Subject: folding spraying drone

Hello,

We supply growers of rice, vines and vegetables. They want an agricultural spraying quadcopter that one farm can own and carry to the field in a van. We expect to sell 500 a year at a middle price: not the cheapest on the market, and not a showpiece.

It carries 30 litres (30 kg) of liquid. With battery but no liquid it may weigh 40 kg, so that two people can lift it. Folded, it must stand within 1.0 m by 0.8 m of floor and 0.85 m of height. Spread, it may sweep 2.7 m either way, because it takes off from farm tracks. One person in gloves must be able to unfold it and change the battery without tools.

With a full tank it should hover for eight minutes and still have a fifth of its charge. Full thrust must be at least twice the take-off weight. We need 10 litres a minute of fine droplets in total, a filler opening of 100 mm or more, and a camera that looks from straight ahead to straight down.

The battery is the pack our customers already own: 14 cells, 51.8 V, 30 Ah, 10.2 kg, 254 mm across, 96 mm thick and 246 mm high. Its blade contacts face down from an overhang at the front. It has a guide groove at each end and a snap lug on its back.

Expect pesticide, fertiliser, dust, sun, 0 to 40 °C, a hose-down every evening, and landings that are hard or drift sideways.

We assemble and test ourselves. Around us are job shops for machining, castings, forgings, sheet metal, tube, extrusions, plastics and rubber of all the usual kinds, composites, springs, finishing and electronics.

Regards

## Design

**What the load asks of the rotors**

I budget 35 kg dry with battery, so take-off is 65 kg, or 638 N. Each rotor hovers at about 160 N. Twice the weight means at least 320 N a rotor; I size everything for 355 N.

Rotor size follows from the hover time. With 43 inch (1,092 mm) propellers I estimate 8.3 kW in hover. The pack holds 51.8 V x 30 Ah = 1,554 Wh, and four fifths of that lasts 9.0 minutes. A 36 inch propeller would fold smaller, but hover power rises roughly as one over the diameter. That is about 9.9 kW and 7.5 minutes, which misses the target.

The rotors stand about 1,280 mm apart across the front and 1,157 mm along. The tips clear each other by about 65 mm lengthwise, and the sweep is 2.37 by 2.25 m.

**Tank, battery and balance**

A battery on top of the tank would balance best. But the tank top is already at 654 mm. The pack's contacts face down, so it must stand upright, and its 246 mm on top make 900 mm. So the pack stands in front of the tank. Measured from near the rotors' centre, the pack lies 147 mm ahead (10.2 kg, 1.5 kg m) and the liquid about 70 mm behind (30 kg, 2.1 kg m). These roughly cancel when full. As the tank empties, the aircraft grows nose-heavy and the front pair carries more than the rear: 17.5 + 1.5 / 1.157 = 18.8 kg by the pack alone, still well under its 32 kg when full.

**Arms that fold past each other**

An arm reaches 635 mm from its hinge to the end of the motor pod. Folded downward, it would need the rear hinges, now at 403 mm, about 230 mm higher. That puts the filler cap over 0.9 m, so the arms must fold flat along the body. Front arms swing back, rear arms swing forward, and they would collide at one height.

I therefore slope the two side rails 12 degrees toward the tail, which puts the front hinges 94 mm above the rear ones. The hinge axes lean forward as well, 10 degrees in front and 8.2 at the rear, so the front motors rise as they fold and the rear ones drop. Where they pass, the tube axes stay about 155 mm apart. The price is that a spread motor would tilt, so each motor clamp is rolled on its tube, 10 degrees in front and 3.5 at the rear, and pinned there. That leaves every rotor within 8 degrees of upright. Each arm tube then needs its own drilling.

**Holding an arm open**

Full thrust puts 355 N x 0.57 m = 202 N m on a hinge. An M10 bolt in two flanged bushes, 43 mm between centres, takes this as 4.7 kN a bush, or about 43 MPa on the bush. The arm is a 45 x 41 mm woven carbon tube. Where its aluminium sleeve ends, 412 mm from the motor, it carries 146 N m over 2,780 mm³: 53 MPa. Socket, sleeve, tube and liner are bonded into one wall, which the cross bolts cannot crush.

To lock the arm, a plain pin would be simple, but its clearance returns as play at the rotor. I use a toggle. A lever and an adjustable rod press the socket against the fork's stop with an estimated 2.5 kN for 100 N at the grip. The rod passes 59 mm from the hinge, so the stop is preloaded with nearly 150 N m. The lever rests 3 degrees past dead centre, where the rod itself holds it shut. If vibration opened it the arm could fold in flight, so a sprung catch hooks a ring on the tube as a second lock. Folded, the same ring snaps into a TPU clip on the rail.

**Frame**

The rails are 70 x 25 x 3 mm aluminium channel, open inward for the leads. Closed extruded beams, bonded and screwed to milled corner fittings, join them and stop the frame twisting. At the front tank foot a rail sees 355 N x 0.59 m = 210 N m. About 4,200 mm³ of section is left there between notch and hole, so 50 MPa. With 2.5 times that at the notch it is 125 MPa, against a yield of about 170; fatigue there is still to be worked out.

Forks and sockets are milled from 6061. At 1,000 forks of each hand a year I prefer that to a casting die, because the reamed bores need machining anyway.

**Motor and blades**

Hover takes about 7 N m at 2,600 rpm and full thrust 15 N m at 3,800. The bought 96 x 22 mm motor set is rated 8 N m with 15 peak, and drives directly. Each controller draws about 40 A in hover against 60 A steady. Two 6002 bearings carry the shaft, and its head takes the lift from the bell.

A blade of roughly 0.18 kg, with its mass centred about 0.21 m out, pulls 6 kN at 3,800 rpm. A steel bush let into both hub and top plate takes this in double shear, 47 MPa; the M6 screw only clamps. The bush presses the nylon eye with 6,000 / (11 x 14) = 39 MPa, whose creep must be worked out.

Carbon lay-up would make a stiffer blade. But 4,000 blades a year at a middle price favours moulding, so they are glass-filled nylon. The root is 14 mm thick, which would leave voids in one shot. The middle third is therefore moulded first as a core, and no layer is much thicker than 5 mm. I estimate 28 MPa at full thrust and no flutter below 4,400 rpm. Both need a spin test.

**A tank that shrinks, and the spray line**

Rotational moulding suits one large hollow body at 500 a year, and polyethylene stands most farm chemicals. Its shrinkage scatters, though, by about 1 percent: 1.4 mm over the 140 mm between feet on one rail, and 2.8 mm over the 278 mm across. The rails therefore have 8 mm holes for M5 flanged screws, under slotted seats. That allows 2.0 and 3.0 mm singly, but both at once put a foot 1.57 mm out (0.7 and 1.4) in a hole that gives 1.5; the holes must become slots. The screws enter blind inserts, pressed hot into moulded pockets, so the tank wall is not pierced for them.

Two pumps of 6 litres a minute under the tank feed an atomiser below each rear motor, in the rotor's downwash. With the arms folded, a lowered atomiser would reach below the ground, so each hangs on a lance that folds up under the arm. A solenoid valve at each atomiser stops dripping.

**Nose, current and leads**

The nose is two ASA mouldings round an aluminium deck with the avionics. Thermoforming would be cheaper to tool, but would not give the screw bosses and the seam lip. The pack slides down two guides onto a blade socket over two copper busbars, which carry 160 A in hover and an estimated 540 A for seconds. A spring leaf snaps over its lug.

Each arm takes two 8 AWG leads and a signal lead through 24 mm mouths at the hinge, where they slide as it folds. A keyed plug ends them at the controller. Each rear arm also takes two thinner leads to its atomiser.

**Order of work**

Frame first, then landing gear, deck and lower nose. Arms come complete with their motors, and their leads are drawn along the open rails and bolted to the busbars before the cover closes. The tank goes in with pumps and hoses attached. Its four foot screws are reached from below through notches in the rails; once they are out and the plugs and branch hoses are off, it lifts away again. Front propellers and battery are last.

**Against the brief**

- 30 litres: to be confirmed by filling the first tank.
- Dry mass under 40 kg: 35 kg estimated, to be weighed.
- Folded: met, about 0.82 by 0.70 m and 0.72 m high, within 1.0 by 0.8 and 0.85 m.
- Spread: met, 2.37 m of 2.7 m.
- Hover: 9.0 minutes calculated, to be tested.
- Thrust: 2.2 times take-off weight calculated, to be tested. It takes 3,800 / 85 = 45 V before losses, so the pack's sag must be worked out.
- Spray rate: the pumps give 12 litres a minute at 1 bar; with atomisers, rate and droplet size are to be tested.
- Filler opening: met, 113 mm at the strainer's mouth for 100 asked.
- No tools for arms or battery: met, by levers, catches and a spring leaf. Grip force and use in gloves are to be tested.
- Camera: met, 0 to 90 degrees.
- Battery: drawn to the 254 x 96 x 246 mm asked; the buyer must confirm its contact layout and 540 A.
- Chemicals, dust, sun, washing, heat and rough landings: to be tested, once silicone hoses and EPDM seal are checked against the buyer's list of sprays.
- Price: not costed.

Weak spots: the nylon blades until they are spun; roughly one tank in a hundred may need a foot sprung by some tenths of a millimetre until the rails are slotted; and the filler cap has only 2.2 to 2.4 mm of wall beside its thread, whose hoop stress needs a sum.

design.py (build123d, millimetres) builds the pieces and their assembly, and ends with product, the parts list, where each made piece names the folder of its shop programs. Its other words: bodies: what moves as one, the first standing still; joins: how the copies of a body hold; joints: a tree, each at 0 in the pose drawn; stops: copies that meet at the end of a range; loops: pins that close a linkage; followers: pushed along until they touch; springs: their two ends; cables: drawn only; order: each copy with the way it comes from, and how far; show: about six seconds of the product at work; bends: pressed aside as the other moves; yearly: how many are made in a year; spec: the ratings, loads, sizes and flows of such a product; drives: what moves each axis; tools: tool points with their payload; balances: it walks, flies, swims or balances. Part 1 of 4:

FILE: design.py
"""Folding spraying quadcopter, folded for transport. x runs toward the tail, y to the right, z up."""

import math
from functools import cache, reduce

from build123d import *


# ---------------------------------------------------------------- layout
FRAME_CENTRE, FRAME_SLOPE = (7, 0, 450), 12  # the rails fall toward the tail, so that the folded arms lie one above the other
HINGE_S, HINGE_Y = 226, 196  # hinge centres along and across the rails
ARM_HEADING, ARM_FOLD = 38, 126  # spread arm from the cross axis; swing to the stowed place
HINGE_CANT, HINGE_LEAN = {-1: 10, 1: 8.2}, 3  # forward (front, rear) and inward tilt of the hinge axes
ARM_LENGTH, ARM_OFFSET = 570, 17  # hinge to motor; tube axis beside the hinge
MOTOR_ROLL = {-1: 10, 1: -3.5}  # about the tube, set by a pin: each spread rotor's thrust adds a sixth to the yaw of its propeller's torque
ROTOR_STOW = {-1: 7.5, 1: 9.5}  # the stowed blades point a little outward
CORNERS = {"front left": (-1, -1), "front right": (-1, 1), "rear left": (1, -1), "rear right": (1, 1)}
CLEAR = {3: 3.4, 4: 4.5, 5: 5.5, 6: 6.6, 8: 8.4}  # clearance holes
WALL, DRAFT = 2.5, 1.5  # mouldings
LEAD_IN = 0.8  # chamfer on bores and spigots that take another piece

# ---------------------------------------------------------------- frame
RAIL_Y, RAIL_H, RAIL_W, RAIL_WALL, RAIL_ENDS = 157, 70, 25, 3, (-268, 301)  # channel section
FITTING_Y, FITTING_LUG_Y, FITTING_LUG_TOP, FITTING_FLOOR, SPIGOT_L, BOND = 144, 131.5, -20, 2, {-1: 40, 1: 35}, 0.3
FITTING_PLAN = {-1: [(-191, -32, 3), (-191, 10, 6), (-200, 31, 6), (-268, 31, 20), (-306, 19, 3), (-295, -32, 3)], 1: [(191, -32, 3), (316, -32, 1), (316, 31, 1), (236, 31, 20), (191, 14, 6)]}
FITTING_LUG_W, FITTING_HOLLOW, FITTING_HOLES = 12, (270.5, 309.5, -24, 26, 6.2), ((2, 11), (15, 11))
BEAM_SIZE, BEAM_WALLS, BEAM_SCREW_Z = {-1: (20, 50), 1: (52, 67)}, {-1: (2, 4, 2), 1: (2, 2, 4)}, -14  # walls: sides, bottom, top
FRONT_BEAM_X, REAR_BEAM_S, DECK_SCREW_X = -278, 290, -273
SHEET, SHEET_R, DIVIDER_X = 3, 4, -97  # divider
DIVIDER_FLANGE = [(0, 446), (12, 446), (36, 441), (36, 490), (12, 496), (0, 496)]
DIVIDER_WINDOWS, WINDOW_SIZE, WINDOW_R = (-111, -37, 37, 111), (60, 30), 8
DIVIDER_SCREWS = [(-74, 454), (-74, 481)]
TANK_FEET, KEY_NOTCH = [(0, 139), (140, 139)], 13  # the tank is screwed down from inside the rails, through notches in their lower flanges
TANK_FOOT_HOLE, TANK_FOOT_SEAT, TANK_FOOT_FLOAT = 8, (14, 1), 1.5  # wide holes and slotted seats take up the tank's shrinkage, along the rails and across them
CABLE_HOLE, CABLE_MOUTH, MOUTH_FLARE, GROMMET_WALL, GROMMET_LIP = 20, 24, 2, 1.2, 1.5  # the leads slide in the wider mouths at the hinge

# ---------------------------------------------------------------- arm hinge: u along the spread arm, v toward the latch, w along the hinge bolt
HINGE_D, BUSH_D, BUSH_L, BUSH_FLANGE = 10, 12, 12, (18, 1)  # flanged composite bush 10 x 12 x 12
FORK_HALF, FORK_GAP, FORK_EAR, FORK_STOP, FORK_THROAT, FORK_CHEEK, FORK_THROAT_R = 36, 28.1, 13, 8, 15.5, 24, 6.2
FORK_PLAN = [(-60, -5), (-44, -18, 4), (40, -18, 4), (48, -9, 4), (48, 36, 4), (40, 43, 4), (12, 43, 9), (-9, 59)]
FORK_EAR_PLAN = [(-9, 59), (8, 36), (8, 46), (43, 46), (43, 66, 9.9), (1, 70)]
FORK_POCKETS = [[(19, 17, 2.5), (44, -3, 2.5), (44, 36, 2.5)], [(15, 20, 2.5), (40, 39, 2.5), (-10, 39, 2.5)],
                [(10, 18, 2.5), (-16, 37, 2.5), (-40, 6, 2.5)], [(15.5, 15, 2.5), (15.5, -14, 2.5), (47, -14, 2.5)]]
FORK_POCKET_DEPTH, FORK_SPOT_D = 3, 24
FORK_SCREWS, FORK_SCREW_D, FORK_THREAD, FORK_CABLE, FORK_CABLE_DEPTH = [(a, w) for a in (-22, 26) for w in (-14, 14)], 8, 14, 6, 30
FORK_DOWELS, DOWEL, DOWEL_DEPTH = (-32, 32), (5, 12), 9.2  # two dowels set the fork's cant on the rail
SOCKET_HALF, SOCKET_KNUCKLE, SOCKET_BLOCK, SOCKET_END, SOCKET_FLOOR, SOCKET_CABLE_V = 27, 14, 48, 82, 14, 21
SOCKET_BOLTS, SOCKET_LUG, SOCKET_LUG_R, SOCKET_LAND, BARREL_R = (59, 74), 2.4, 7, 9, 26.8
TUBE_D, TUBE_BORE, TUBE_END, TUBE_CABLE_X, TUBE_DRAIN = 45, 41, ARM_LENGTH + 26, -112, 10
LINER_D, LINER_BORE = 40.8, 36  # bonded in under the tube bolts
SLEEVE_D, SLEEVE_WALL, RING_U, RING_W, RING_D, RING_SLIT, RING_GAP, RING_LUG, KEEPER_V = 49, 1.9, 165, 14, 54, 1.6, 4, 9.7, 48
RING_FLARE = 2  # the mouth of the catch's slot

# ---------------------------------------------------------------- latch: a along the lever from its bolt, b away from the arm
# A toggle: the rod pushes the socket onto the fork's stop with 2.5 kN, for 100 N at the grip. The lever passes dead centre and stops 3 degrees beyond it, with its back on the socket's lug,
# where the rod holds it shut with 4.4 N m. The catch is a second lock and carries no load; its tip lets go at 6 N.
LEVER_PIVOT, ROD_PIVOT, LEVER_L, OFF_CENTRE = (33, 56), (58, 57), 95, -3
LEVER_PLAN = [(-11, -11, 10.9), (14, -11, 20), (40, -7, 20), (114, -7, 4), (114, 15, 5.2), (128, 15), (128, 19, 2), (100, 19, 4), (94, 11, 5.2), (66, 11, 10), (24, 16, 20), (-11, 11, 10.9)]
LEVER_SIDE = [(-12, 19), (26, 19), (62, 12, 40), (130, 12)]  # half height along the lever
LEVER_MOUTH, LEVER_SLOT, LEVER_BACK, LEVER_TAIL_BACK = 13.3, 3.2, 8.3, 15
TRUNNION_D, ROD_START, ROD_CUT, ROD_FLATS, CATCH_PIN_HOLE = 8, 13, 60, (12, 18), 3.98
GRIP_SPAN, GRIP_WALL, GRIP_EDGE, GRIP_SCREW = (64, 91), 2.5, -7, (78, 2)
CATCH_PIVOT, CATCH_BORE, CATCH_T, CATCH_LIFT = (108, 6.5), 4.1, 6, 11
CATCH_PLAN = [(-9.3, -3.8), (-8.1, -6, 0.8), (5, -4.5, 4), (14, 2.1, 3), (29.9, 2.1), (29.9, -3), (31, -3), (37, 3, 3), (41, 7, 1), (39, 9.5, 1), (32, 7.5, 4), (4, 7.5, 3), (-3.4, 3, 2), (-4.4, -1)]  # along the line to the keeper
SPRING_A, SPRING_D, SPRING_WIRE, SPRING_COILS, SPRING_FREE, SPRING_SEAT = 122, 4, 0.6, 10, 14.8, (5, 16.5)
CLIP_RISE, CLIP_W, CLIP_WALL, CLIP_MOUTH, CLIP_SCREWS = 62, 24, 7, 41, (-13, 5)  # TPU of 74 Shore D: the ring snaps out at 50 to 110 N

# ---------------------------------------------------------------- drive: x outward along the tube, z up the motor's axis
CLAMP_HALF, CLAMP_L, CLAMP_TOP, CLAMP_GAP, CLAMP_EAR, KEEL, KEEL_Z = 34, 50, 25, 0.5, 5, 7, -35
CLAMP_Y, CLAMP_THREAD, POD_THREAD = 29.5, 12, 9
MOUNT_PIN, MOUNT_PIN_X = (4, 16), -12  # through the strap into the tube: it sets the motor's roll and reach
ARM_PLUG, ARM_PLUG_Z, DEVICE_PLUG = (18, 10), 14, (8, 6)  # across and deep in their sockets
MOTOR_SCREWS, KEEL_SCREWS, POD_SCREW_Z = [(x, y) for x in (-17, 17) for y in (-CLAMP_Y, CLAMP_Y)], (4, 18), 18
ESC_SPAN, ESC_HALF, ESC_TOP, ESC_RING_L, ESC_EARS = (-198, -91), 25, 60, 34, (-176, -126)
ESC_SCREWS = [(x, y) for x in ESC_EARS for y in (-CLAMP_Y, CLAMP_Y)]
MOUNT_PLAN = [(-193, 36, 6), (-168, 36, 4), (-160, 25, 4), (-142, 25, 4), (-134, 36, 4), (-118, 36, 4), (-98, 15, 6), (-60, 15, 10), (-28, 36, 6), (26, 36, 6)]
BASE_Z, BASE_D, BASE_T, TOWER_D, TOWER_TOP, STATOR_SEAT = 28, 84, 7, 40, 69, 39  # inside of the motor
BEARING, BEARING_Z, CIRCLIP_GROOVE, SPACER_D, LEAD_SLOT = (15, 32, 9), (36, 58), (33.7, 1.3), 19, 15  # 6002-2RS; groove DIN 472
STATOR_D, STATOR_H, END_TURNS, MAGNET_D, YOKE_D, YOKE_Z = 96, 22, 3, 102, 106, (38, 66)
BELL_D, BELL_Z, BELL_WEB, BELL_TOP, BELL_BOSS, BELL_SLOTS, BELL_SLOT_W, BELL_SLOT_R, BELL_SLOT_Z, BELL_VENT_R = 130, 66, 70.5, 80, 58, 24, 6.4, 35, 70, 42
SHAFT_SEAT, SHAFT_HEAD, HUB_SCREW_R = 16, (22, 3), 21
HUB_T, HUB_W, HUB_BAR, HUB_DISC_T, HUB_STOP_H, BLADE_PIVOT, ROOT_T, HUB_PLATE_T, PTFE_T = 9, 32, 18, 4, 17, 40, 14, 5, 1
BLADE_BOLT, BLADE_BUSH_D, BUSH_SEAT, HUB_PLATE_PANEL = 6, 11, 2.5, (12, 52, 0.8)  # the bush is let into hub and plate and takes the blade's 6 kN in double shear; the screw only clamps
BLADE_Z = BELL_TOP + HUB_T + PTFE_T + ROOT_T / 2
# Blade sections: span from the bolt, leading edge, trailing edge, pitch angle, thickness, camber, thickness at the edges. 43 x 14 inch: 165 N at 2600 rpm and 7 N m, 355 N at 3800 rpm and 15 N m.
# The root runs out into the blade without a step, and the sections are thickest near the nose: 28 MPa at full thrust, and no flutter below 4400 rpm in moist nylon.
BLADE_ROWS = [(17, HUB_W / 2, -HUB_W / 2, 0, ROOT_T, 0, ROOT_T), (26, 16.5, -16.8, 2, 13.4, 0.3, 11.2), (40, 18.5, -21, 9, 12.2, 1.4, 6), (63, 23, -35, 20, 10.5, 2.6, 2), (95, 26, -43, 22, 9.5, 3.2, 1.1),
              (153, 27, -38, 16, 8.5, 3, 0.9), (229, 27.5, -30, 12, 7.3, 2.6, 0.9), (304, 27, -21, 9.5, 6.1, 2.2, 0.9), (380, 27, -12, 7.5, 4.8, 1.7, 0.9), (440, 24, -8, 7, 3.7, 1.3, 0.9),
              (478, 18, -9, 6.5, 3, 1, 0.9), (506, 8, -10, 6, 2.2, 0.6, 0.9)]
BLADE_DRAFT, GATE_FLAT = 1, 0.6
# So thick a blade would leave voids in one shot: its middle third is moulded first, as a core that the eye's pin and three pairs of pips hold in the blade's mould
CORE_SHARE, CORE_END, CORE_GATE, CORE_PIP, CORE_PIPS = 1 / 3, 360, (4, 2), 4, [(x, 16) for x in (120, 240, 350)]
CORE_ROWS = [(0.2, 0.925), (0.2, 0.92), (0.17, 0.9), (0.15, 0.83), (0.15, 0.73), (0.15, 0.7), (0.17, 0.65), (0.2, 0.6)] + [(0.2, 0.55)] * 4  # from and to, along the blade's sections
POD_TOP, POD_BOTTOM, POD_GIRTH = 35, -37.5, 10
POD_PLAN = [(65, 0), (64.6, 24), (34, 51), (-30, 52), (-87, 27), (-88, 0)]
LANCE_PIVOT, LANCE_D, LANCE_L, LANCE_FLATS, LANCE_CHEEK, LANCE_SWING = (11, -73), 24, 190, 16, 15, 90
ATOMISER_D, ATOMISER_L, DISC_D = 44, 76, 76
LANCE_SPRING, LANCE_SPRING_H = (6.2, 12.5, 0.7), 0.8  # two disc springs, 1 high when free, keep 600 N on the cheeks: 1.6 N m against the lance's 0.55

# ---------------------------------------------------------------- landing gear
SKID_D, SKID_WALL, SKID_R, SKID_TRACK, SKID_SPLAY, FOOT_Z = 28, 2, 62, 217, 8.5, 17
SKID_CORNERS = [(-377, 135), (-309, FOOT_Z), (-201, FOOT_Z), (-113, 124), (166, 116), (237, FOOT_Z), (430, FOOT_Z)]
LEG_S, LEG_Y, LEG_OFFSET, LEG_RAKE, LEG_BOSS, LEG_DEPTHS, LEG_BOLTS, LEG_KNEE = (-234, 244), 143, 18, 15, 35, (24, 60), (33, 50), 84
LEG_FOOT, LEG_SCREWS, LEG_STEP = (34, 7), [(-18, -4.5), (25, -4.5), (-25.5, 6)], 17  # screws in two rows take a sideways landing
BRACE_Z, BRACE_D, BRACE_WALL, BRACE_END_D, BRACE_END_L, BRACE_SEAT = 152, 20, 1.5, 24, 52, 30
GUARD_X, GUARD_W, GUARD_WALL, GUARD_SCREW_Z = (-252, 299), 26, 3, 23

# ---------------------------------------------------------------- nose and tail
NOSE_SEAM, NOSE_TOP, NOSE_FLOOR, NOSE_BACK, BAY_X, BAY_Y, TRAY_BACK, NOSE_NOTCH = 500, 588, 443, -178, -197, 131, -277, 544
NOSE_PLAN = [(-390, 40), (-350, 138), (-316, 162), (NOSE_BACK, 162)]
BEAK_PLAN = [(-400, 0), (-400, 48), (-376, 72), (-240, 60)]
RECESS_PLAN, RECESS_Z = [(-190, -135), (-228, -62, 12), (-254, -52, 8), (-254, 52, 8), (-228, 62, 12), (-190, 135)], 556
POST_AT, POST_BASE, POST_TOP = (-232, 133), (40, 590), (28, 616)
COVER_SCREWS = [(-372, 58, 514), (-310, 149, 514), (-241, 96, 564)]  # x, y and top of the pillar
CHEEK_STEP, CHEEK_STEP_DEPTH = [(46, -75), (88, -75), (88, -23), (46, -41)], 1.5  # along the cheek and down from the seam
SEAM_LIP, SEAM_PLAY = (1.1, 2.5), 0.15  # the tray's lip stands inside the cover
TRAY_SCREWS, TUNNEL_Z, TUNNEL_X = [(-340, 102), (-298, 112)], 468, -322
DECK_Z, DECK_T, DECK_SCREWS = 479, 3, (-90, -30, 30, 90)  # inside of the nose
DECK_PLAN = [(-388, 42, 5), (-366, 70, 5), (-341, 133, 5), (-312, 155, 5), (-286, 155, 5), (-282, 118, 3), (-264, 102, 5), (-203, 102, 5)]
CAMERA_LEAD_X, CAMERA_LEAD_HOLE, HARNESS_AT, HARNESS_HOLE = -373, 10, [(-251, -88), (-251, 88), (-228, 0)], 18
DECK_HOLES = [*((*at, HARNESS_HOLE) for at in HARNESS_AT), (CAMERA_LEAD_X, 0, CAMERA_LEAD_HOLE), (-318, 122, 22), (-318, -122, 22), (-356, 48, 18), (-356, -48, 18)]
MODULES = {"Flight controller": (-314, 0, (72, 46, 18)), "Power module": (-315, -70, (36, 44, 16)), "Positioning unit": (-315, 70, (36, 44, 16)), "Receiver": (-356, 0, (44, 18, 12))}
RADIO_AT, RADIO_STUD = (-345, 78), 6  # the deck is the antennas' ground plane
BOX_SPAN, BOX_Y, BOX_FLOOR, BOX_SCREW, BOX_DRAIN = (-266, -198), 114, 420, (-222, 93), (-232, 50, 4)
BAR_X, BAR_Z, BAR_SIZE, BAR_POST_Y, BAR_LUG_Y, TERMINAL_Y = (-240, -215), 524, (20, 152, 3), 55, 68, 20
PLUG_AT, PLUG_SIZE, PLUG_TOP = -228, (42, 90), 566
SOCKET_SEAL_W, SOCKET_SEAL_T, SOCKET_SEAL_SET, BARRIER = 4, 3, 2, (3, 154, 22)  # seal under the cover, and a fin between the busbars
FUSE_TAB, FUSE_Y, FUSE_L = 1, 7, 20
BOARD_AT, BOARD_SIZE, BOARD_R, BOARD_T, BOARD_GAP = -232, (50, 160), 3, 1.6, 8
BOARD_SCREWS = [(x, y) for x in (-20, 20) for y in (-36, 36)]
BOARD_INLET, BOARD_SENSE, BOARD_OUTLET_Y = (0, -7.2), (-62, -18), 16
BOARD_OUTLETS = {"right pump": (-66, 1.6), "right atomiser": (-51, 1.2), "power module": (18, 0.8), "left atomiser": (51, 1.2), "left pump": (66, 1.6)}  # place, amperes
BRACKET_X, BRACKET_W, BRACKET_FOOT, BRACKET_SCREWS, GIMBAL_SCREWS = -356, 68, 392, (-340, 20), [(y, z) for y in (-17, 17) for z in (418, 446)]
BRACKET_WINGS = [(44, 467), (61, 445, 2), (40, 428, 4)]
CAMERA_AT, CAMERA_TILT = (-374, 0, 363), 90
TAIL_PLAN, TAIL_TOP = [(290, 119, 5), (261, 151, 4), (261, 162, 4), (305, 162, 8), (336, 125, 8)], 66
TAIL_SCREWS = [(294, 144), (309, 64)]  # along the rail, across
BATTERY_X, BATTERY_Y, BATTERY_Z = (-195, -99), 127, (352, 598)
GUIDE_AT, GUIDE_SIZE, GUIDE_RIB, GUIDE_SCREWS = (-147, 482), (46, 46), (30, 113), (-16, 16)
GUIDE_PLAY, FINGER_WELL, FINGER_FLOOR, THUMB_HALF = 0.25, (-175, -113, -60, 60, 8), 556, 22
# A spring leaf on the divider snaps over a lug on the battery
LATCH_T, LATCH_W, LATCH_R, LATCH_FOOT, LATCH_KNEE, LATCH_TAB, LATCH_FLARE = 0.8, 36, 4, 452, 557, 18, 25
LATCH_WINDOW, LATCH_SCREWS, BATTERY_LUG, LATCH_PLAY = (-10, 10, 535, 550, 1), (460, 488), 5.5, 0.3

# ---------------------------------------------------------------- tank and spray line
TANK_WALL, TANK_R, TANK_TOP, TANK_BOTTOM, TANK_FRONT, TANK_BELLY, TANK_KEEL = 3, 11, 654, 178, -92, 121, 86
TANK_SIDE, TANK_PARTING, PANEL_RISE = 169, 55, 3.5  # the parting runs along the rails, so far above them
TANK_PLAN = [(TANK_FRONT, 0), (TANK_FRONT, 125), (-52, TANK_SIDE), (212, TANK_SIDE), (260, 150), (294, 112), (294, 0)]  # the rear corners clear the blade tips by 25
TANK_BLEND, DENT_R, TANK_GROOVE = 6, 8, [(-25, 644), (25, 644), (65, 674), (-65, 674)]
TANK_PANEL, TANK_WEDGE = [(10, 528), (190, 489), (190, 548), (10, 548)], [(20, 285), (68, 285), (165, 412), (165, 470), (20, 500)]
FILLER_AT, FILLER_D, FILLER_BORE, FILLER_TOP, FILLER_SHOULDER = (145, 0, 621), 135, 117, 47, 15
FILLER_THREAD, SUMP_THREAD = (5, 17), (3, 24)  # pitch and length: the filler cap is off in under three turns
NECK_FLANGE, NECK_SPIGOT = (1.5, 3), 2  # the necks are turned and spin-welded on, and all threads are cut instead of moulded
STRAINER_LEDGE, STRAINER_DROP, CAP_SEAL_T = 1.5, 1.2, 2.5  # the strainer hangs below the sealing face; closed-cell foam lets a hand close the wide cap
CAP_D, CAP_H, CAP_RIBS, CAP_DOME, SEAL_T, SEAL_SEAT, SKIRT_WALL = 146, 31, 16, 22, 2, 1, 2.2
CAP_DOME_PLAN = [(-50, -9, 4), (-4, -42, 6), (42, -16, 6), (42, 16, 6), (-4, 42, 6), (-50, 9, 4)]
VENT_PLAN = [(-46, -7, 3), (-25, -8, 2), (-13, -27, 14), (15, -27, 14), (26, -14, 2), (38, -11, 4)]
SUMP_X, SUMP_D, SUMP_END, SUMP_BORE, SUMP_CAP_H, TEE_Z = 104, 48, 142, 36, 26, 98
INSERT_D, INSERT_L, POCKET_L = 8, 11, 12  # blind inserts in moulded pockets, over which the wall runs unbroken
PUMP_AT, PUMP_R, PUMP_HEAD_Y, PUMP_FEET = (48, 151), 22, 101, [(18, 30), (18, 64)]
METER_AT, METER_FEET = (122, 236), (-20, 20)
DEVICE_FOOT_HOLE = 6.2  # the feet of pumps and flow meters are drilled out, to take up the tank's shrinkage
HOSE_D, HOSE_BORE, HOSE_R, BARB_D, BRANCH_BARB_D = 14, 10, 32, 11, 9  # the branches to the atomisers are 8 x 11


# ================================================================ sketches and plain solids
def sin(degrees):
    return math.sin(math.radians(degrees))


def cos(degrees):
    return math.cos(math.radians(degrees))


def tan(degrees):
    return math.tan(math.radians(degrees))


def both(half):
    """A whole outline from its half on +y."""
    return [*half, *((p[0], -p[1], *p[2:]) for p in reversed(half) if p[1])]


def oblong(x0, x1, y0, y1, r=0):
    return [(x0, y0, r), (x1, y0, r), (x1, y1, r), (x0, y1, r)]


def outline(corners, plane=Plane.XY, z=0, inset=0):
    """A face through corners (x, y) or (x, y, radius), moved in by inset, z above the plane."""
    points = [Vector(c[0], c[1], z) for c in corners]
    turn = math.copysign(1, sum(a.cross(b).Z for a, b in zip(points, points[1:] + points[:1])))
    runs = []
    for k, p in enumerate(points):
        a, b = (p - points[k - 1]).normalized(), (points[(k + 1) % len(points)] - p).normalized()
        bend = math.atan2(a.cross(b).Z, a.dot(b))
        p = p + Vector(0, 0, turn).cross(a + b) * (inset / (1 + a.dot(b)))
        r = corners[k][2] if len(corners[k]) > 2 else 0
        r = r and max(r - inset * math.copysign(1, bend * turn), 0.3)
        reach = r * math.tan(abs(bend) / 2)
        runs.append((p - a * reach, p + (b - a).normalized() * (r / math.cos(bend / 2) - r), p + b * reach) if reach > 1e-6 else (p,))
    edges = []
    for run, after in zip(runs, runs[1:] + runs[:1]):
        edges += [Edge.make_three_point_arc(*run)] if len(run) == 3 else []
        edges += [Edge.make_line(run[-1], after[0])] if (run[-1] - after[0]).length > 1e-5 else []
    return plane * Face(Wire(edges))


def slab(corners, z0, z1, plane=Plane.XY):
    return Solid.extrude(outline(corners, plane, z0), plane.z_dir * (z1 - z0))


def drafted(corners, z0, z1, draft=DRAFT, plane=Plane.XY, inset=0):
    """The outline at z0, narrowing toward z1."""
    return Solid.make_loft([outline(corners, plane, z, inset + abs(z - z0) * tan(draft)).outer_wire() for z in (z0, z1)], True)


def block(x0, x1, y0, y1, z0, z1):
    return Solid.make_box(abs(x1 - x0), abs(y1 - y0), abs(z1 - z0), Plane((min(x0, x1), min(y0, y1), min(z0, z1))))


def rod(a, b, d, end_d=None):
    """A cylinder or cone from a to b."""
    a, b = Vector(a), Vector(b)
    plane = Plane(a, z_dir=b - a)
    return Solid.make_cone(d / 2, end_d / 2, (b - a).length, plane) if end_d else Solid.make_cylinder(d / 2, (b - a).length, plane)


def post(x, y, z0, z1, d, draft=0):
    """Upright, d across at z0, narrowing toward z1."""
    return rod((x, y, z0), (x, y, z1), d, draft and d - 2 * abs(z1 - z0) * tan(draft))


def flare(place, d, size=LEAD_IN):
    """The chamfer at the mouth of a bore that runs down from the place."""
    return place * rod((0, 0, 0), (0, 0, -size), d + 2 * size, d)


def turned(profile):
    """Revolves (radius, z) about z."""
    return Solid.revolve(outline(profile, Plane.XZ), 360, Axis.Z)


def facet(*points):
    a, b, c = map(Vector, points)
    return a, (b - a).cross(c - a).normalized()


def slope(a, b):
    """A facet square to the side view, through two points (x, z)."""
    return facet((a[0], 0, a[1]), (b[0], 0, b[1]), (a[0], 1, a[1]))


def walls(plan, z, rise, lean):
    """Facets through a plan's sides at height z, which lean in by lean over rise. The plan runs clockwise."""
    ways = [Vector(b[1] - a[1], a[0] - b[0]).normalized() for a, b in zip(plan, plan[1:])]
    return [facet((*a, z), (*b, z), Vector(*a, z + rise) + way * lean) for a, b, way in zip(plan, plan[1:], ways)]


def faceted(facets, inside, radius, inset=0):
    """The convex body behind the facets and their mirror images in y, with round edges."""
    core, depth = block(-900, 900, -900, 900, -900, 900), max(radius, inset)
    for point, normal in facets:
        normal = normal * math.copysign(1, (point - Vector(inside)).dot(normal))
        for s in (1, -1) if abs(normal.Y) > 1e-6 else (1,):
            n = Vector(normal.X, s * normal.Y, normal.Z)
            core = core.split(Plane(Vector(point.X, s * point.Y, point.Z) - n * depth, z_dir=n), Keep.BOTTOM)
    return core.solid().offset_3d([], depth - inset, kind=Kind.ARC) if depth > inset else core.solid()


def pairs(points):
    return [(p[0], s * p[1], *p[2:]) for p in points for s in (-1, 1)]


def point(place, *xyz):
    return (place * Pos(*xyz)).position


def way(place, *xyz):
    return point(place, *xyz) - place.position


def facing(at, direction):
    """A place whose z points along direction."""
    return Plane(Vector(at), z_dir=Vector(direction)).location


SIDE = Plane((0, 0, 0), (1, 0, 0), (0, -1, 0))  # sketches in (x, z); heights run toward -y
END = Plane((0, 0, 0), (0, 1, 0), (1, 0, 0))  # sketches in (y, z); heights run along x
OVER = Rot(180, 0, 0)

# ================================================================ skeleton
FRAME = Pos(*FRAME_CENTRE) * Rot(0, FRAME_SLOPE, 0)
FILLER = Pos(*FILLER_AT) * Rot(0, FRAME_SLOPE, 0)
INBOARD, LENGTHWISE = Vector(-cos(ARM_HEADING), sin(ARM_HEADING)), Vector(sin(ARM_HEADING), cos(ARM_HEADING))  # in u and v
CRANK = math.dist(LEVER_PIVOT, ROD_PIVOT)
ROD_L = LEVER_L - CRANK  # untensioned: the stop faces just meet at dead centre
LOCKED = Pos(*LEVER_PIVOT) * Rot(0, 0, math.degrees(math.atan2(ROD_PIVOT[1] - LEVER_PIVOT[1], ROD_PIVOT[0] - LEVER_PIVOT[0])) + OFF_CENTRE)
TO_KEEPER = point(LOCKED.inverse(), RING_U, KEEPER_V) - Vector(*CATCH_PIVOT)
CATCH = Pos(*CATCH_PIVOT) * Rot(0, 0, math.degrees(math.atan2(TO_KEEPER.Y, TO_KEEPER.X)))


def pad(hand):
    """The fork's face on the rail: x lengthwise away from the aircraft's middle, z inboard."""
    normal = INBOARD * cos(HINGE_LEAN) + Vector(0, 0, hand * sin(HINGE_LEAN))
    return Plane(normal * (HINGE_Y - RAIL_Y), LENGTHWISE, normal)


def lever_angle(span, reach):
    """At which the lever's pin lies at that reach from the end of the span."""
    return math.degrees(math.atan2(span.Y, span.X) + math.acos((LEVER_L**2 + span.length**2 - reach**2) / (2 * LEVER_L * span.length)))


class Corner:
    """The places of one arm's links."""

    def __init__(self, name, end, side):
        self.name, self.end, self.side, self.hand = name, end, side, -end * side
        self.up = Location() if self.hand > 0 else OVER
        heading = math.degrees(math.atan2(side * cos(ARM_HEADING), end * sin(ARM_HEADING)))
        self.hinge = Pos(point(FRAME, end * HINGE_S, side * HINGE_Y, 0)) * Rot(0, -HINGE_CANT[end], 0) * Rot(side * HINGE_LEAN, 0, 0) * Rot(0, 0, heading) * self.up
        self.pad = self.hinge * pad(self.hand).location
        self.arm = self.hinge * Rot(0, 0, -ARM_FOLD)
        self.mount = Pos(ARM_LENGTH, 0) * Rot(self.hand * MOTOR_ROLL[end], 0, 0) * self.up  # on the tube
        self.drive = self.arm * Pos(0, ARM_OFFSET) * self.mount
        self.rotor = self.drive * Rot(0, 0, -self.hand * ROTOR_STOW[end])
        self.blades = [self.rotor * Pos(0, s * BLADE_PIVOT, BLADE_Z) * Rot(0, 0, 180) for s in (1, -1)]
        self.lance = self.drive * Pos(LANCE_PIVOT[0], 0, LANCE_PIVOT[1]) * Rot(0, -90, 0)
        eye = point(Rot(0, 0, -ARM_FOLD), *ROD_PIVOT)
        span = eye - Vector(*LEVER_PIVOT)
        swing = lever_angle(span, ROD_L)
        lever = Pos(*LEVER_PIVOT) * Rot(0, 0, swing)
        run = point(lever, LEVER_L, 0) - eye
        self.lock, self.throw = LOCKED.orientation.Z - swing, lever_angle(-Vector(*LEVER_PIVOT), math.hypot(*ROD_PIVOT) + ROD_L) - swing  # the arm throws the lever out; a hand brings it back and locks it
        self.lever, self.rod = self.hinge * lever, self.hinge * Pos(eye) * Rot(0, 0, math.degrees(math.atan2(run.Y, run.X)))
        ring, rise = point(self.arm, RING_U, ARM_OFFSET), Vector(end * sin(HINGE_CANT[end]), 0, -end * cos(HINGE_CANT[end]))
        self.reach = abs(ring.Y) - RAIL_Y
        self.clip = Plane(Vector(ring.X, side * RAIL_Y, ring.Z) - rise * CLIP_RISE, (0, side, 0), Vector(0, side, 0).cross(rise)).location
        foot = FRAME * Pos(LEG_S[end > 0], side * LEG_Y, -RAIL_H / 2)
        self.leg = foot * Rot(0, 0, 0 if end > 0 else 180)
        self.stub = self.leg * leg_axis(-self.hand)


def leg_axis(hand):
    """The bore of a leg socket: z runs down it."""
    return Pos(0, hand * LEG_OFFSET, 0) * Rot(0, 180 - LEG_RAKE, 0)


ARMS = [Corner(name, *signs) for name, signs in CORNERS.items()]
LEFT, REAR = ARMS[::2], ARMS[2:]


# ================================================================ frame
DOWEL_SLIP, DOWEL_PRESS = DOWEL[0] + 0.02, DOWEL[0] - 0.02


def pad_holes(corner, place):
    """(x, z, diameter) of the holes behind a fork, as seen from place."""
    holes = [(*p, CLEAR[FORK_SCREW_D]) for p in FORK_SCREWS] + [(FORK_CABLE, 0, CABLE_HOLE)]
    return [(p.X, p.Z, d) for a, w, d in holes for p in [point(place.inverse() * corner.pad, a, w)]]


def rail_holes():
    """(along, height, diameter) in the web; (along, across, side, diameter) in the flanges."""
    flat = [point(c.clip, 0, y) for c in LEFT for y in CLIP_SCREWS] + [Vector(x, 0, z) for x, z in DIVIDER_SCREWS]
    web = [(p.X, p.Z, CLEAR[5]) for q in flat for p in [point(FRAME.inverse(), q)]]
    web += [(p.X, p.Z, CLEAR[4]) for z in GUIDE_SCREWS for p in [point(FRAME.inverse(), GUIDE_AT[0], 0, GUIDE_AT[1] + z)]]
    web += [hole for c in LEFT for hole in pad_holes(c, FRAME)]
    web += [(p.X, p.Z, DOWEL_SLIP) for c in LEFT for a in FORK_DOWELS for p in [point(FRAME.inverse() * c.pad, a, 0)]]
    flanges = [(s, y, -1, CLEAR[5]) for end in (-1, 1) for s, y in leg_screws(end)] + [(*TAIL_SCREWS[0], 1, 3)]
    flanges += [(s, y, 1, TANK_FOOT_HOLE) for s, y in TANK_FEET]
    return web, flanges


def foot_notches(width, beyond=0):
    """From the flange's edge to a round end, whose centre lies so far beyond each of the tank's feet."""
    return [oblong(s - width / 2, s + width / 2, RAIL_Y - RAIL_W - width, y + beyond + width / 2, width / 2) for s, y in TANK_FEET]


def rail_section(side):
    y0, y1, y2, h = side * (RAIL_Y - RAIL_W), side * (RAIL_Y - RAIL_WALL), side * RAIL_Y, RAIL_H / 2
    return [(y0, -h), (y2, -h), (y2, h), (y0, h), (y0, h - RAIL_WALL), (y1, h - RAIL_WALL), (y1, RAIL_WALL - h), (y0, RAIL_WALL - h)]


def make_rail_right():
    web, flanges = rail_holes()
    with BuildPart() as rail:
        extrude(outline(rail_section(1), END, RAIL_ENDS[0]), RAIL_ENDS[1] - RAIL_ENDS[0], (1, 0, 0))
        add([rod((s, RAIL_Y - RAIL_WALL - 1, t), (s, RAIL_Y + 1, t), d) for s, t, d in web], mode=Mode.SUBTRACT)
        add([post(s, y, up * RAIL_H / 4, up * RAIL_H, d) for s, y, up, d in flanges], mode=Mode.SUBTRACT)
        add([slab(seat, RAIL_H / 2 - TANK_FOOT_SEAT[1], RAIL_H) for seat in foot_notches(TANK_FOOT_SEAT[0], TANK_FOOT_FLOAT)], mode=Mode.SUBTRACT)
        add([slab(notch, -RAIL_H, 0) for notch in foot_notches(KEY_NOTCH)], mode=Mode.SUBTRACT)
    return rail.part


def make_rail_left():
    return mirror(make_rail_right(), Plane.XZ)


DIVIDER, WINDOW_Z = Pos(DIVIDER_X, 0, 0), (DIVIDER_FLANGE[0][1] + DIVIDER_FLANGE[-1][1]) / 2
DIVIDER_HOLES = [(x - DIVIDER_X, z) for x, z in DIVIDER_SCREWS]


def divider_windows():
    width, height = WINDOW_SIZE
    return [oblong(at - width / 2, at + width / 2, WINDOW_Z - height / 2, WINDOW_Z + height / 2, WINDOW_R) for at in DIVIDER_WINDOWS]


def make_divider():
    """A web between battery and tank, with a flange inside each rail."""
    y, length = RAIL_Y - RAIL_WALL, max(x for x, _ in DIVIDER_FLANGE)
    with BuildPart() as divider:
        add(slab(both([(0, y, SHEET_R + SHEET), (length, y), (length, y - SHEET), (SHEET, y - SHEET, SHEET_R)]), DIVIDER_FLANGE[0][1] - 50, DIVIDER_FLANGE[-1][1] + 50))
        add(slab(DIVIDER_FLANGE, -RAIL_Y, RAIL_Y, SIDE), mode=Mode.INTERSECT)
        add([rod((x, -RAIL_Y, z), (x, RAIL_Y, z), CLEAR[5]) for x, z in DIVIDER_HOLES], mode=Mode.SUBTRACT)
        add([slab(window, -1, SHEET + 1, END) for window in divider_windows()], mode=Mode.SUBTRACT)
        add([rod((-1, 0, z), (SHEET + 1, 0, z), CLEAR[4]) for z in LATCH_SCREWS], mode=Mode.SUBTRACT)
    return divider.part


BEAMS = {-1: Pos(FRONT_BEAM_X, 0, DECK_Z + BEAM_SIZE[-1][1] / 2), 1: FRAME * Pos(REAR_BEAM_S, 0, (RAIL_H - BEAM_SIZE[1][1]) / 2)}
BEAM_HALF = {-1: FITTING_Y, 1: FITTING_LUG_Y}
BEAM_TAPS = {-1: [(DECK_SCREW_X - FRONT_BEAM_X, y, -1, 4) for y in DECK_SCREWS], 1: [(s - REAR_BEAM_S, y, 1, 3) for s, y in pairs(TAIL_SCREWS[1:])]}  # x, y, wall, thread


def beam_outside(end):
    width, height = BEAM_SIZE[end]
    return oblong(-width / 2, width / 2, -height / 2, height / 2, 1.5)


def beam_bore(end, play=0, r=1):
    (width, height), (side, bottom, top) = BEAM_SIZE[end], BEAM_WALLS[end]
    return oblong(side + play - width / 2, width / 2 - side - play, bottom + play - height / 2, height / 2 - top - play, r)


def beam_screw(end, side):
    """On the beam's outer face; the screw backs up the bonded spigot, whose epoxy has glass beads that keep the gap."""
    return facing((end * BEAM_SIZE[end][0] / 2, side * (BEAM_HALF[end] - SPIGOT_L[end] / 2), BEAM_SCREW_Z), (end, 0, 0))


def make_beam(end):
    half, height = BEAM_HALF[end], BEAM_SIZE[end][1]
    with BuildPart() as beam:
        extrude(outline(beam_outside(end), SIDE), half, both=True)
        extrude(outline(beam_bore(end), SIDE), half, both=True, mode=Mode.SUBTRACT)
        add([beam_screw(end, side) * post(0, 0, 0, -3, CLEAR[5]) for side in (-1, 1)] + [post(x, y, 0, up * height, d) for x, y, up, d in BEAM_TAPS[end]], mode=Mode.SUBTRACT)
    return beam.part


def make_front_beam():
    return make_beam(-1)


def make_rear_beam():
    return make_beam(1)


def leg_screws(end):
    """(along, across) under the right rail."""
    return [(LEG_S[end > 0] + end * x, LEG_Y + y) for x, y in LEG_SCREWS]


FITTING_BACK, FITTING_FOOT, BEAM_THREAD = RAIL_Y - RAIL_WALL, RAIL_WALL - RAIL_H / 2, 8


@cache
def make_fitting(end):
    """The right-hand one: a plate inside the rail, with tapped lugs for the leg socket and a spigot for the beam."""
    beam, shoulder, floor = FRAME.inverse() * BEAMS[end], BEAM_HALF[end], FITTING_BACK - FITTING_FLOOR
    with BuildPart() as fitting:
        add(slab(FITTING_PLAN[end], -FITTING_BACK, -FITTING_Y, SIDE))
        add([slab(oblong(s - FITTING_LUG_W / 2, s + FITTING_LUG_W / 2, FITTING_FOOT, FITTING_LUG_TOP), -FITTING_Y, -FITTING_LUG_Y, SIDE) for s, _ in leg_screws(end)[:2 if end < 0 else 1]])
        if end > 0:
            (back, _, r), (_, top, _) = FITTING_PLAN[end][1:3]
            add(slab(oblong(back - BEAM_SIZE[end][0], back, FITTING_FOOT, top, r), -FITTING_Y, -shoulder, SIDE))
        spigot, tip = beam_bore(end, BOND, 2), SPIGOT_L[end] - shoulder
        add([beam * slab(spigot, -shoulder, tip - LEAD_IN, SIDE), beam * drafted(spigot, tip - LEAD_IN, tip, 45, SIDE)])
        add([slab(oblong(*FITTING_HOLLOW), -floor, 0, SIDE)] if end > 0 else [beam * rod((0, 0, z), (0, floor, z), d) for z, d in FITTING_HOLES], mode=Mode.SUBTRACT)
        add([rod((s, FITTING_Y, t), (s, RAIL_Y, t), d) for s, t, d in pad_holes(LEFT[end > 0], FRAME)], mode=Mode.SUBTRACT)
        add([post(s, y, FITTING_FOOT, FITTING_LUG_TOP + 2, 5) for s, y in leg_screws(end)], mode=Mode.SUBTRACT)
        add([beam * beam_screw(end, 1) * post(0, 0, 0, -BEAM_THREAD - more, d) for d, more in ((5, 1.5), (4.2, 4))], mode=Mode.SUBTRACT)
    return fitting.part


def make_front_fitting_right():
    return make_fitting(-1)


def make_front_fitting_left():
    return mirror(make_fitting(-1), Plane.XZ)


def make_rear_fitting_right():
    return make_fitting(1)


def make_rear_fitting_left():
    return mirror(make_fitting(1), Plane.XZ)


# ================================================================ arm hinge and latch
THROAT, FORK_SEAT = Plane((0, 0, 0), LENGTHWISE, INBOARD), FORK_HALF - FORK_POCKET_DEPTH

@cache
def make_fork_a():
    face = pad(1)
    with BuildPart() as fork:
        extrude(outline(FORK_PLAN), FORK_HALF, both=True)
        add([block(FORK_STOP, 90, -90, 90, -FORK_GAP, FORK_GAP), slab(oblong(-90, FORK_CHEEK, -FORK_GAP, FORK_GAP, FORK_THROAT_R), -90, FORK_THROAT, THROAT)], mode=Mode.SUBTRACT)
        extrude(outline(FORK_EAR_PLAN), FORK_EAR, both=True)
        split(bisect_by=face, keep=Keep.BOTTOM)
        add([slab(p, s * FORK_HALF, s * (FORK_HALF - FORK_POCKET_DEPTH)) for p in FORK_POCKETS for s in (1, -1)], mode=Mode.SUBTRACT)
        add([post(0, 0, s * FORK_HALF, s * FORK_SEAT, FORK_SPOT_D) for s in (1, -1)], mode=Mode.SUBTRACT)
        add([post(0, 0, -FORK_HALF, FORK_HALF, HINGE_D), post(*LEVER_PIVOT, -FORK_EAR, FORK_EAR, 6.1)], mode=Mode.SUBTRACT)
        add([face * post(a, w, 0, -FORK_THREAD - 3, FORK_SCREW_D - 1.2) for a, w in FORK_SCREWS], mode=Mode.SUBTRACT)
        add([face * post(a, w, 0, -FORK_THREAD, FORK_SCREW_D) for a, w in FORK_SCREWS], mode=Mode.SUBTRACT)
        add(face * post(FORK_CABLE, 0, 0, -FORK_CABLE_DEPTH, CABLE_HOLE), mode=Mode.SUBTRACT)
        add(rod((FORK_STOP, SOCKET_CABLE_V, 0), (-SOCKET_KNUCKLE, SOCKET_CABLE_V, 0), CABLE_MOUTH), mode=Mode.SUBTRACT)
        add(flare(facing((FORK_STOP, SOCKET_CABLE_V, 0), (1, 0, 0)), CABLE_MOUTH, MOUTH_FLARE), mode=Mode.SUBTRACT)
        add([flare(facing((0, 0, s * FORK_SEAT), (0, 0, s)), HINGE_D) for s in (1, -1)], mode=Mode.SUBTRACT)
        add([face * post(a, 0, 0, -depth, d) for a in FORK_DOWELS for d, depth in ((DOWEL_PRESS, DOWEL_DEPTH + 0.5), (DOWEL[0] - 0.2, DOWEL_DEPTH + 1.5))], mode=Mode.SUBTRACT)
    return fork.part


def make_fork_b():
    return mirror(make_fork_a(), Plane.XY)


def make_socket():
    side, (u, v), r = ARM_OFFSET + SOCKET_HALF, ROD_PIVOT, SOCKET_LUG_R
    with BuildPart() as socket:
        with BuildSketch() as plan:
            Circle(SOCKET_KNUCKLE)
            add(outline([(0, -SOCKET_KNUCKLE), (SOCKET_BLOCK, -SOCKET_KNUCKLE), (SOCKET_BLOCK, side), (FORK_STOP, side, 2), (FORK_STOP, 0)]))
            fillet([c for c in plan.vertices() if abs(c.X - FORK_STOP) < 1e-6 and 0 < c.Y < SOCKET_KNUCKLE], 8.2)
        extrude(amount=SOCKET_HALF, both=True)
        add(rod((SOCKET_BLOCK, ARM_OFFSET, 0), (SOCKET_END, ARM_OFFSET, 0), 2 * BARREL_R))
        add(slab(both([(ARM_OFFSET, 0), (ARM_OFFSET + (BARREL_R - 0.005) * cos(36), (BARREL_R - 0.005) * sin(36)), (side, SOCKET_LAND)]), SOCKET_BLOCK, SOCKET_END, END))
        add(slab([(40, side - 3), (SOCKET_END, side - 3), (SOCKET_END, side), (u + r, side, 4.2), (u + r, v + r, r), (u - r, v + r, r), (u - r, side, 4.2), (40, side)], -SOCKET_LUG, SOCKET_LUG))
        add(rod((SOCKET_FLOOR, ARM_OFFSET, 0), (SOCKET_END, ARM_OFFSET, 0), SLEEVE_D + 0.2), mode=Mode.SUBTRACT)
        add(rod((-SOCKET_KNUCKLE, SOCKET_CABLE_V, 0), (SOCKET_END, SOCKET_CABLE_V, 0), CABLE_MOUTH), mode=Mode.SUBTRACT)
        add(flare(facing((SOCKET_END, ARM_OFFSET, 0), (1, 0, 0)), SLEEVE_D + 0.2), mode=Mode.SUBTRACT)
        with Locations((0, 0)):
            Hole(BUSH_D / 2)
        with Locations(ROD_PIVOT):
            Hole(2.55)
        with Locations([(at, ARM_OFFSET) for at in SOCKET_BOLTS]):
            Hole(2.6)
    return socket.part


def make_sleeve():
    with BuildPart() as sleeve:
        add(rod((SOCKET_FLOOR, 0, 0), (RING_U - RING_W / 2, 0, 0), SLEEVE_D))
        add(rod((0, 0, 0), (RING_U, 0, 0), SLEEVE_D - 2 * SLEEVE_WALL), mode=Mode.SUBTRACT)
        with Locations([(at, 0) for at in SOCKET_BOLTS]):
            Hole(2.6)
    return sleeve.part


def make_arm_tube(corner):
    """Roll-wrapped carbon tube, supplied cut and drilled: the holes at the motor follow its roll, which differs from arm to arm."""
    with BuildPart() as tube:
        add(rod((SOCKET_FLOOR, 0, 0), (TUBE_END, 0, 0), TUBE_D))
        chamfer(tube.edges().filter_by(GeomType.CIRCLE), 0.5)
        add(rod((0, 0, 0), (TUBE_END, 0, 0), TUBE_BORE), mode=Mode.SUBTRACT)
        with Locations([(at, 0) for at in SOCKET_BOLTS]):
            Hole(2.6)
        holes = ((TUBE_CABLE_X, 1, CABLE_MOUTH), (TUBE_CABLE_X, -1, TUBE_DRAIN), (MOUNT_PIN_X, -1, MOUNT_PIN[0] + 0.05))  # plug, drain and pin
        add([corner.mount * post(x, 0, 0, up * TUBE_D, d) for x, up, d in holes], mode=Mode.SUBTRACT)
    return tube.part


LINER_L = SOCKET_END - SOCKET_FLOOR
LINER_PROFILE = [(LINER_BORE / 2, 0), (LINER_D / 2, 0), (LINER_D / 2, LINER_L - LEAD_IN), (LINER_D / 2 - LEAD_IN, LINER_L), (LINER_BORE / 2, LINER_L)]


def make_liner():
    """Liner, tube, sleeve and socket are bonded into one wall, which the tube bolts cannot crush."""
    with BuildPart() as liner:
        revolve(outline(LINER_PROFILE, Plane.XZ), Axis.Z)
        add([rod((-LINER_D, 0, u - SOCKET_FLOOR), (LINER_D, 0, u - SOCKET_FLOOR), 5.2) for u in SOCKET_BOLTS], mode=Mode.SUBTRACT)
    return liner.part


KEEPER_X = KEEPER_V - ARM_OFFSET


def make_catch_ring():
    """Its clamp screw is the keeper of the catch. z along the tube, x toward the latch."""
    with BuildPart() as ring:
        with BuildSketch() as plan:
            Circle(RING_D / 2)
            add(outline(oblong(0, KEEPER_X + 5.5, -RING_LUG, RING_LUG, 2)))
            fillet([c for c in plan.vertices() if abs(math.hypot(c.X, c.Y) - RING_D / 2) < 1e-4 and abs(c.Y) > 1], 4.2)
            Circle(TUBE_D / 2, mode=Mode.SUBTRACT)
            slot = both([(KEEPER_X - 5.5, RING_GAP, 1.6), (KEEPER_X + 5.5 - RING_FLARE, RING_GAP), (KEEPER_X + 5.5, RING_GAP + RING_FLARE)])
            add([outline(oblong(0, RING_D, -RING_SLIT, RING_SLIT)), outline(slot[::-1])], mode=Mode.SUBTRACT)
        extrude(amount=RING_W / 2, both=True)
        add([rod((KEEPER_X, 0, 0), (KEEPER_X, RING_LUG, 0), CLEAR[4]), rod((KEEPER_X, 0, 0), (KEEPER_X, -RING_LUG, 0), 4)], mode=Mode.SUBTRACT)
    return ring.part


LEVER_HALF = LEVER_SIDE[0][1]
LEVER_CHANNEL = both([(4, LEVER_MOUTH), (38, LEVER_MOUTH, 4.2), (53, LEVER_SLOT + 3, 4.2), (57, LEVER_SLOT), (136, LEVER_SLOT)])  # takes the fork's ear, the clevis and the rod
LEVER_ROOT, LEVER_TAIL = oblong(-22, 14, -LEVER_MOUTH, LEVER_MOUTH, 4.2), oblong(100, 136, -LEVER_SLOT, LEVER_SLOT, LEVER_SLOT)


def make_lever():
    with BuildPart() as lever:
        extrude(outline(LEVER_PLAN), 20, both=True)
        add(slab(both(LEVER_SIDE), -30, 30, SIDE), mode=Mode.INTERSECT)
        for plan, depth in ((LEVER_CHANNEL, LEVER_BACK), (LEVER_ROOT, 30), (LEVER_TAIL, LEVER_TAIL_BACK)):
            add(slab(plan, -depth, 30, SIDE), mode=Mode.SUBTRACT)
        add([post(*at, -20, 20, d) for at, d in (((0, 0), 6.1), ((LEVER_L, 0), TRUNNION_D), (CATCH_PIVOT, CATCH_PIN_HOLE), (GRIP_SCREW, 3))], mode=Mode.SUBTRACT)
        add(rod((SPRING_A, 0, 0), (SPRING_A, SPRING_SEAT[1], 0), SPRING_D + 0.5), mode=Mode.SUBTRACT)
    return lever.part


GRIP_BACK, GRIP_HALF = LEVER_PLAN[8][1], LEVER_SIDE[-1][1]
GRIP_PLANE = Plane((0, 0, 0), (1, 0, 0), (0, 1, 0))


def make_grip():
    """Straddles the lever's back; moulded along b."""
    a0, a1 = GRIP_SPAN
    with BuildPart() as grip:
        add(drafted(oblong(a0, a1, -GRIP_HALF - GRIP_WALL - 0.4, GRIP_HALF + GRIP_WALL + 0.4, 1), GRIP_EDGE, GRIP_BACK + GRIP_WALL + 0.3, 1, GRIP_PLANE))
        fillet(grip.faces().sort_by(Axis.Y)[-1].edges(), 0.6)
        add(grip_room(), mode=Mode.SUBTRACT)
        add(post(*GRIP_SCREW, -20, 20, CLEAR[3]), mode=Mode.SUBTRACT)
    return grip.part


def grip_room():
    return drafted(oblong(GRIP_SPAN[0] - 20, GRIP_SPAN[1] + 20, -GRIP_HALF - 0.2, GRIP_HALF + 0.2), GRIP_EDGE - 1, GRIP_BACK + 0.3, 0.55, GRIP_PLANE)


def make_catch():
    seat = CATCH.inverse() * rod((SPRING_A, SPRING_SEAT[0], 0), (SPRING_A, LEVER_TAIL_BACK, 0), SPRING_D + 0.5)
    with BuildPart() as catch:
        extrude(outline(CATCH_PLAN), CATCH_T / 2, both=True)
        Hole(CATCH_BORE / 2)
        add(seat, mode=Mode.SUBTRACT)
    return catch.part


def make_catch_spring():
    with BuildPart() as spring:
        add(turned(oblong(SPRING_D / 2 - SPRING_WIRE, SPRING_D / 2, 0, SPRING_SEAT[1] - SPRING_SEAT[0])))
    return spring.part


TRUNNION_PROFILE = [(0, -GRIP_HALF), (3.5, -GRIP_HALF), (3.98, 0.5 - GRIP_HALF), (3.98, GRIP_HALF - 0.5), (3.5, GRIP_HALF), (0, GRIP_HALF)]


def make_trunnion():
    with BuildPart() as trunnion:
        revolve(outline(TRUNNION_PROFILE, Plane.XZ), Axis.Z)
        add(rod((-TRUNNION_D, 0, 0), (TRUNNION_D, 0, 0), 5), mode=Mode.SUBTRACT)
    return trunnion.part


def make_latch_rod():
    with BuildPart() as link:
        add(post(0, 0, 0, -ROD_CUT, 5))
        add([block(-3, 3, s * 2, s * 3, -ROD_FLATS[0], -ROD_FLATS[1]) for s in (1, -1)], mode=Mode.SUBTRACT)
    return link.part


def make_clevis():
    """DIN 71752 G 5 x 10."""
    with BuildPart() as clevis:
        add([slab([(-6, -5, 4), (13, -5), (13, 5), (-6, 5, 4)], -5, 5), rod((13, 0, 0), (20, 0, 0), 9)])
        add([block(-7, 10, -6, 6, -2.55, 2.55), post(0, 0, -6, 6, 5.05), rod((10, 0, 0), (20, 0, 0), 5)], mode=Mode.SUBTRACT)
    return clevis.part


def clip_plan():
    """x outboard from the rail, y toward the arm: foot, two struts and an open ring."""
    centre, inner = (ARMS[0].reach, CLIP_RISE), RING_D / 2 + 0.3
    with BuildSketch() as plan:
        add(outline([(0, -21, 1), (CLIP_WALL, -21, 1), (CLIP_WALL, 13, 2), (centre[0] - 4, CLIP_RISE - inner - 2), (centre[0] - inner, CLIP_RISE + 10), (0, 29, 2)]))
        with Locations(centre):
            Circle(inner + CLIP_WALL)
            Circle(inner, mode=Mode.SUBTRACT)
        add(outline([(CLIP_WALL, 19.5, 1), (centre[0] - 22, 33.5, 1), (centre[0] - 31.5, 47, 3), (centre[0] - 34, 54, 1), (CLIP_WALL, 28, 1.5)]), mode=Mode.SUBTRACT)
        lip = centre[0] + math.sqrt(inner**2 - CLIP_MOUTH**2 / 4)
        add(Pos(0, CLIP_RISE) * outline(both([(centre[0], CLIP_MOUTH / 2), (lip + 1, CLIP_MOUTH / 2), (lip + CLIP_WALL, CLIP_MOUTH / 2 + 3), (lip + CLIP_WALL, 40), (lip + 40, 40)])), mode=Mode.SUBTRACT)
    return plan.face()


def make_stow_clip():
    with BuildPart() as clip:
        extrude(clip_plan(), CLIP_W / 2, both=True, taper=0.6)
        add(clip_holes(), mode=Mode.SUBTRACT)
    return clip.part


def clip_holes():
    return [rod((-40, y, 0), (CLIP_WALL + 0.1, y, 0), CLEAR[5]) for y in CLIP_SCREWS]


# ================================================================ motor mount, motor and propeller
def saddle_section():
    with BuildSketch() as section:
        add(outline(oblong(-CLAMP_HALF, CLAMP_HALF, CLAMP_GAP, CLAMP_TOP, 1)))
        Circle(TUBE_D / 2, mode=Mode.SUBTRACT)
    return section.face()


def strap_section():
    with BuildSketch() as section:
        Circle(TUBE_D / 2 + 2.5)
        add([outline(oblong(-CLAMP_HALF, CLAMP_HALF, -CLAMP_GAP - CLAMP_EAR, 2, 1)), outline(oblong(-KEEL, KEEL, KEEL_Z, 0, 1))])
        add(outline(oblong(-50, 50, -CLAMP_GAP, 50)), mode=Mode.SUBTRACT)
        Circle(TUBE_D / 2, mode=Mode.SUBTRACT)
    return section.face()


def collar_section():
    with BuildSketch() as section:
        Circle(CLAMP_TOP)
        add(outline([(-CLAMP_HALF, CLAMP_TOP), (-CLAMP_HALF, 19, 1), (-24, 19, 3), (-22, 8), (22, 8), (24, 19, 3), (CLAMP_HALF, 19, 1), (CLAMP_HALF, CLAMP_TOP)]))
        add(outline(oblong(-KEEL / 2, KEEL / 2, -CLAMP_TOP - 6, 0, 1)))
        Circle(TUBE_D / 2 + 0.15, mode=Mode.SUBTRACT)
    return section.face()


def make_saddle():
    with BuildPart() as saddle:
        extrude(END * saddle_section(), CLAMP_L / 2, both=True)
        add([post(x, y, 0, CLAMP_TOP, CLEAR[5]) for x, y in MOTOR_SCREWS], mode=Mode.SUBTRACT)
        add([post(0, y, 0, depth, d) for y in (-CLAMP_Y, CLAMP_Y) for d, depth in ((5, CLAMP_THREAD), (4.2, CLAMP_THREAD + 2))], mode=Mode.SUBTRACT)
        add([rod((0, s * CLAMP_HALF, POD_SCREW_Z), (0, s * (CLAMP_HALF - depth), POD_SCREW_Z), d) for s in (1, -1) for d, depth in ((4, POD_THREAD), (3.3, POD_THREAD + 3))], mode=Mode.SUBTRACT)
    return saddle.part


def make_strap():
    with BuildPart() as strap:
        extrude(END * strap_section(), CLAMP_L / 2, both=True)
        add([post(x, y, 0, -10, CLEAR[5]) for x, y in MOTOR_SCREWS + pairs([(0, CLAMP_Y)])] + [post(x, 0, 0, KEEL_Z, 4) for x in KEEL_SCREWS], mode=Mode.SUBTRACT)
        add(post(MOUNT_PIN_X, 0, 0, KEEL_Z, MOUNT_PIN[0] - 0.02), mode=Mode.SUBTRACT)
    return strap.part


def make_collar():
    """Carries the inner end of the mount plate."""
    with BuildPart() as collar:
        extrude(END * collar_section(), ESC_RING_L / 2, both=True)
        add([post(0, y, 16, CLAMP_TOP, 4) for _, y in ESC_SCREWS[:2]], mode=Mode.SUBTRACT)
    return collar.part


def make_mount_plate():
    with BuildPart() as plate:
        extrude(outline(both(MOUNT_PLAN)), SHEET, (0, 0, 1))
        holes = [(*p, CLEAR[5]) for p in MOTOR_SCREWS] + [(*p, CLEAR[4]) for p in ESC_SCREWS] + [(0, 0, 34), (TUBE_CABLE_X, 0, 28), (-150, 0, 28)]
        add([post(x, y, 0, SHEET, d) for x, y, d in holes], mode=Mode.SUBTRACT)
    return plate.part


def make_controller():
    """Potted field-oriented controller in a finned case."""
    x0, x1 = ESC_SPAN
    with BuildPart() as case:
        add(slab([(-ESC_HALF, BASE_Z), (ESC_HALF, BASE_Z), (ESC_HALF, ESC_TOP - 9, 2), (ESC_HALF - 6, ESC_TOP - 3, 2), (6 - ESC_HALF, ESC_TOP - 3, 2), (-ESC_HALF, ESC_TOP - 9, 2)], x0, x1, END))
        add([slab(oblong(-ESC_HALF - 1, ESC_HALF + 1, BASE_Z + 22, ESC_TOP, 2), x, x + 2.4, END) for x in range(x1 - 58, x1 - 1, 5)])
        add(slab(oblong(-ESC_HALF - 1, ESC_HALF + 1, BASE_Z, ESC_TOP - 2, 3), x0, x0 + 12, END))
        add(drafted(oblong(x0 + 15, x1 - 62, -17, 17, 2), ESC_TOP - 3, ESC_TOP - 1, 20))
        add([slab(oblong(x - 6, x + 6, -35, 35, 5), BASE_Z, BASE_Z + 5) for x in ESC_EARS])
        add([post(x, y, BASE_Z, BASE_Z + 6, CLEAR[4]) for x, y in ESC_SCREWS], mode=Mode.SUBTRACT)
        add([plug_nose(0), flare(Pos(TUBE_CABLE_X, 0, BASE_Z) * OVER, ARM_PLUG[0])], mode=Mode.SUBTRACT)
    return case.part


def plug_nose(tight):
    """Round, with a key on one side."""
    d, top = ARM_PLUG[0] + tight, BASE_Z + ARM_PLUG[1]
    return post(TUBE_CABLE_X, 0, BASE_Z, top, d) + block(TUBE_CABLE_X, TUBE_CABLE_X + d / 2 + 1.5, -1.5, 1.5, BASE_Z, top)


def make_arm_plug():
    """Its rubber body lines the holes in tube and plate."""
    with BuildPart() as plug:
        add([post(TUBE_CABLE_X, 0, ARM_PLUG_Z, BASE_Z, CABLE_MOUTH - 0.4), plug_nose(0.04)])
    return plug.part


RACE_R, LIP_Z, GROOVE_Z = BEARING[1] / 2 + 0.012, BEARING_Z[1] + BEARING[2], BEARING_Z[0] - CIRCLIP_GROOVE[1]  # seat H7: the outer rings slide in, on retaining compound
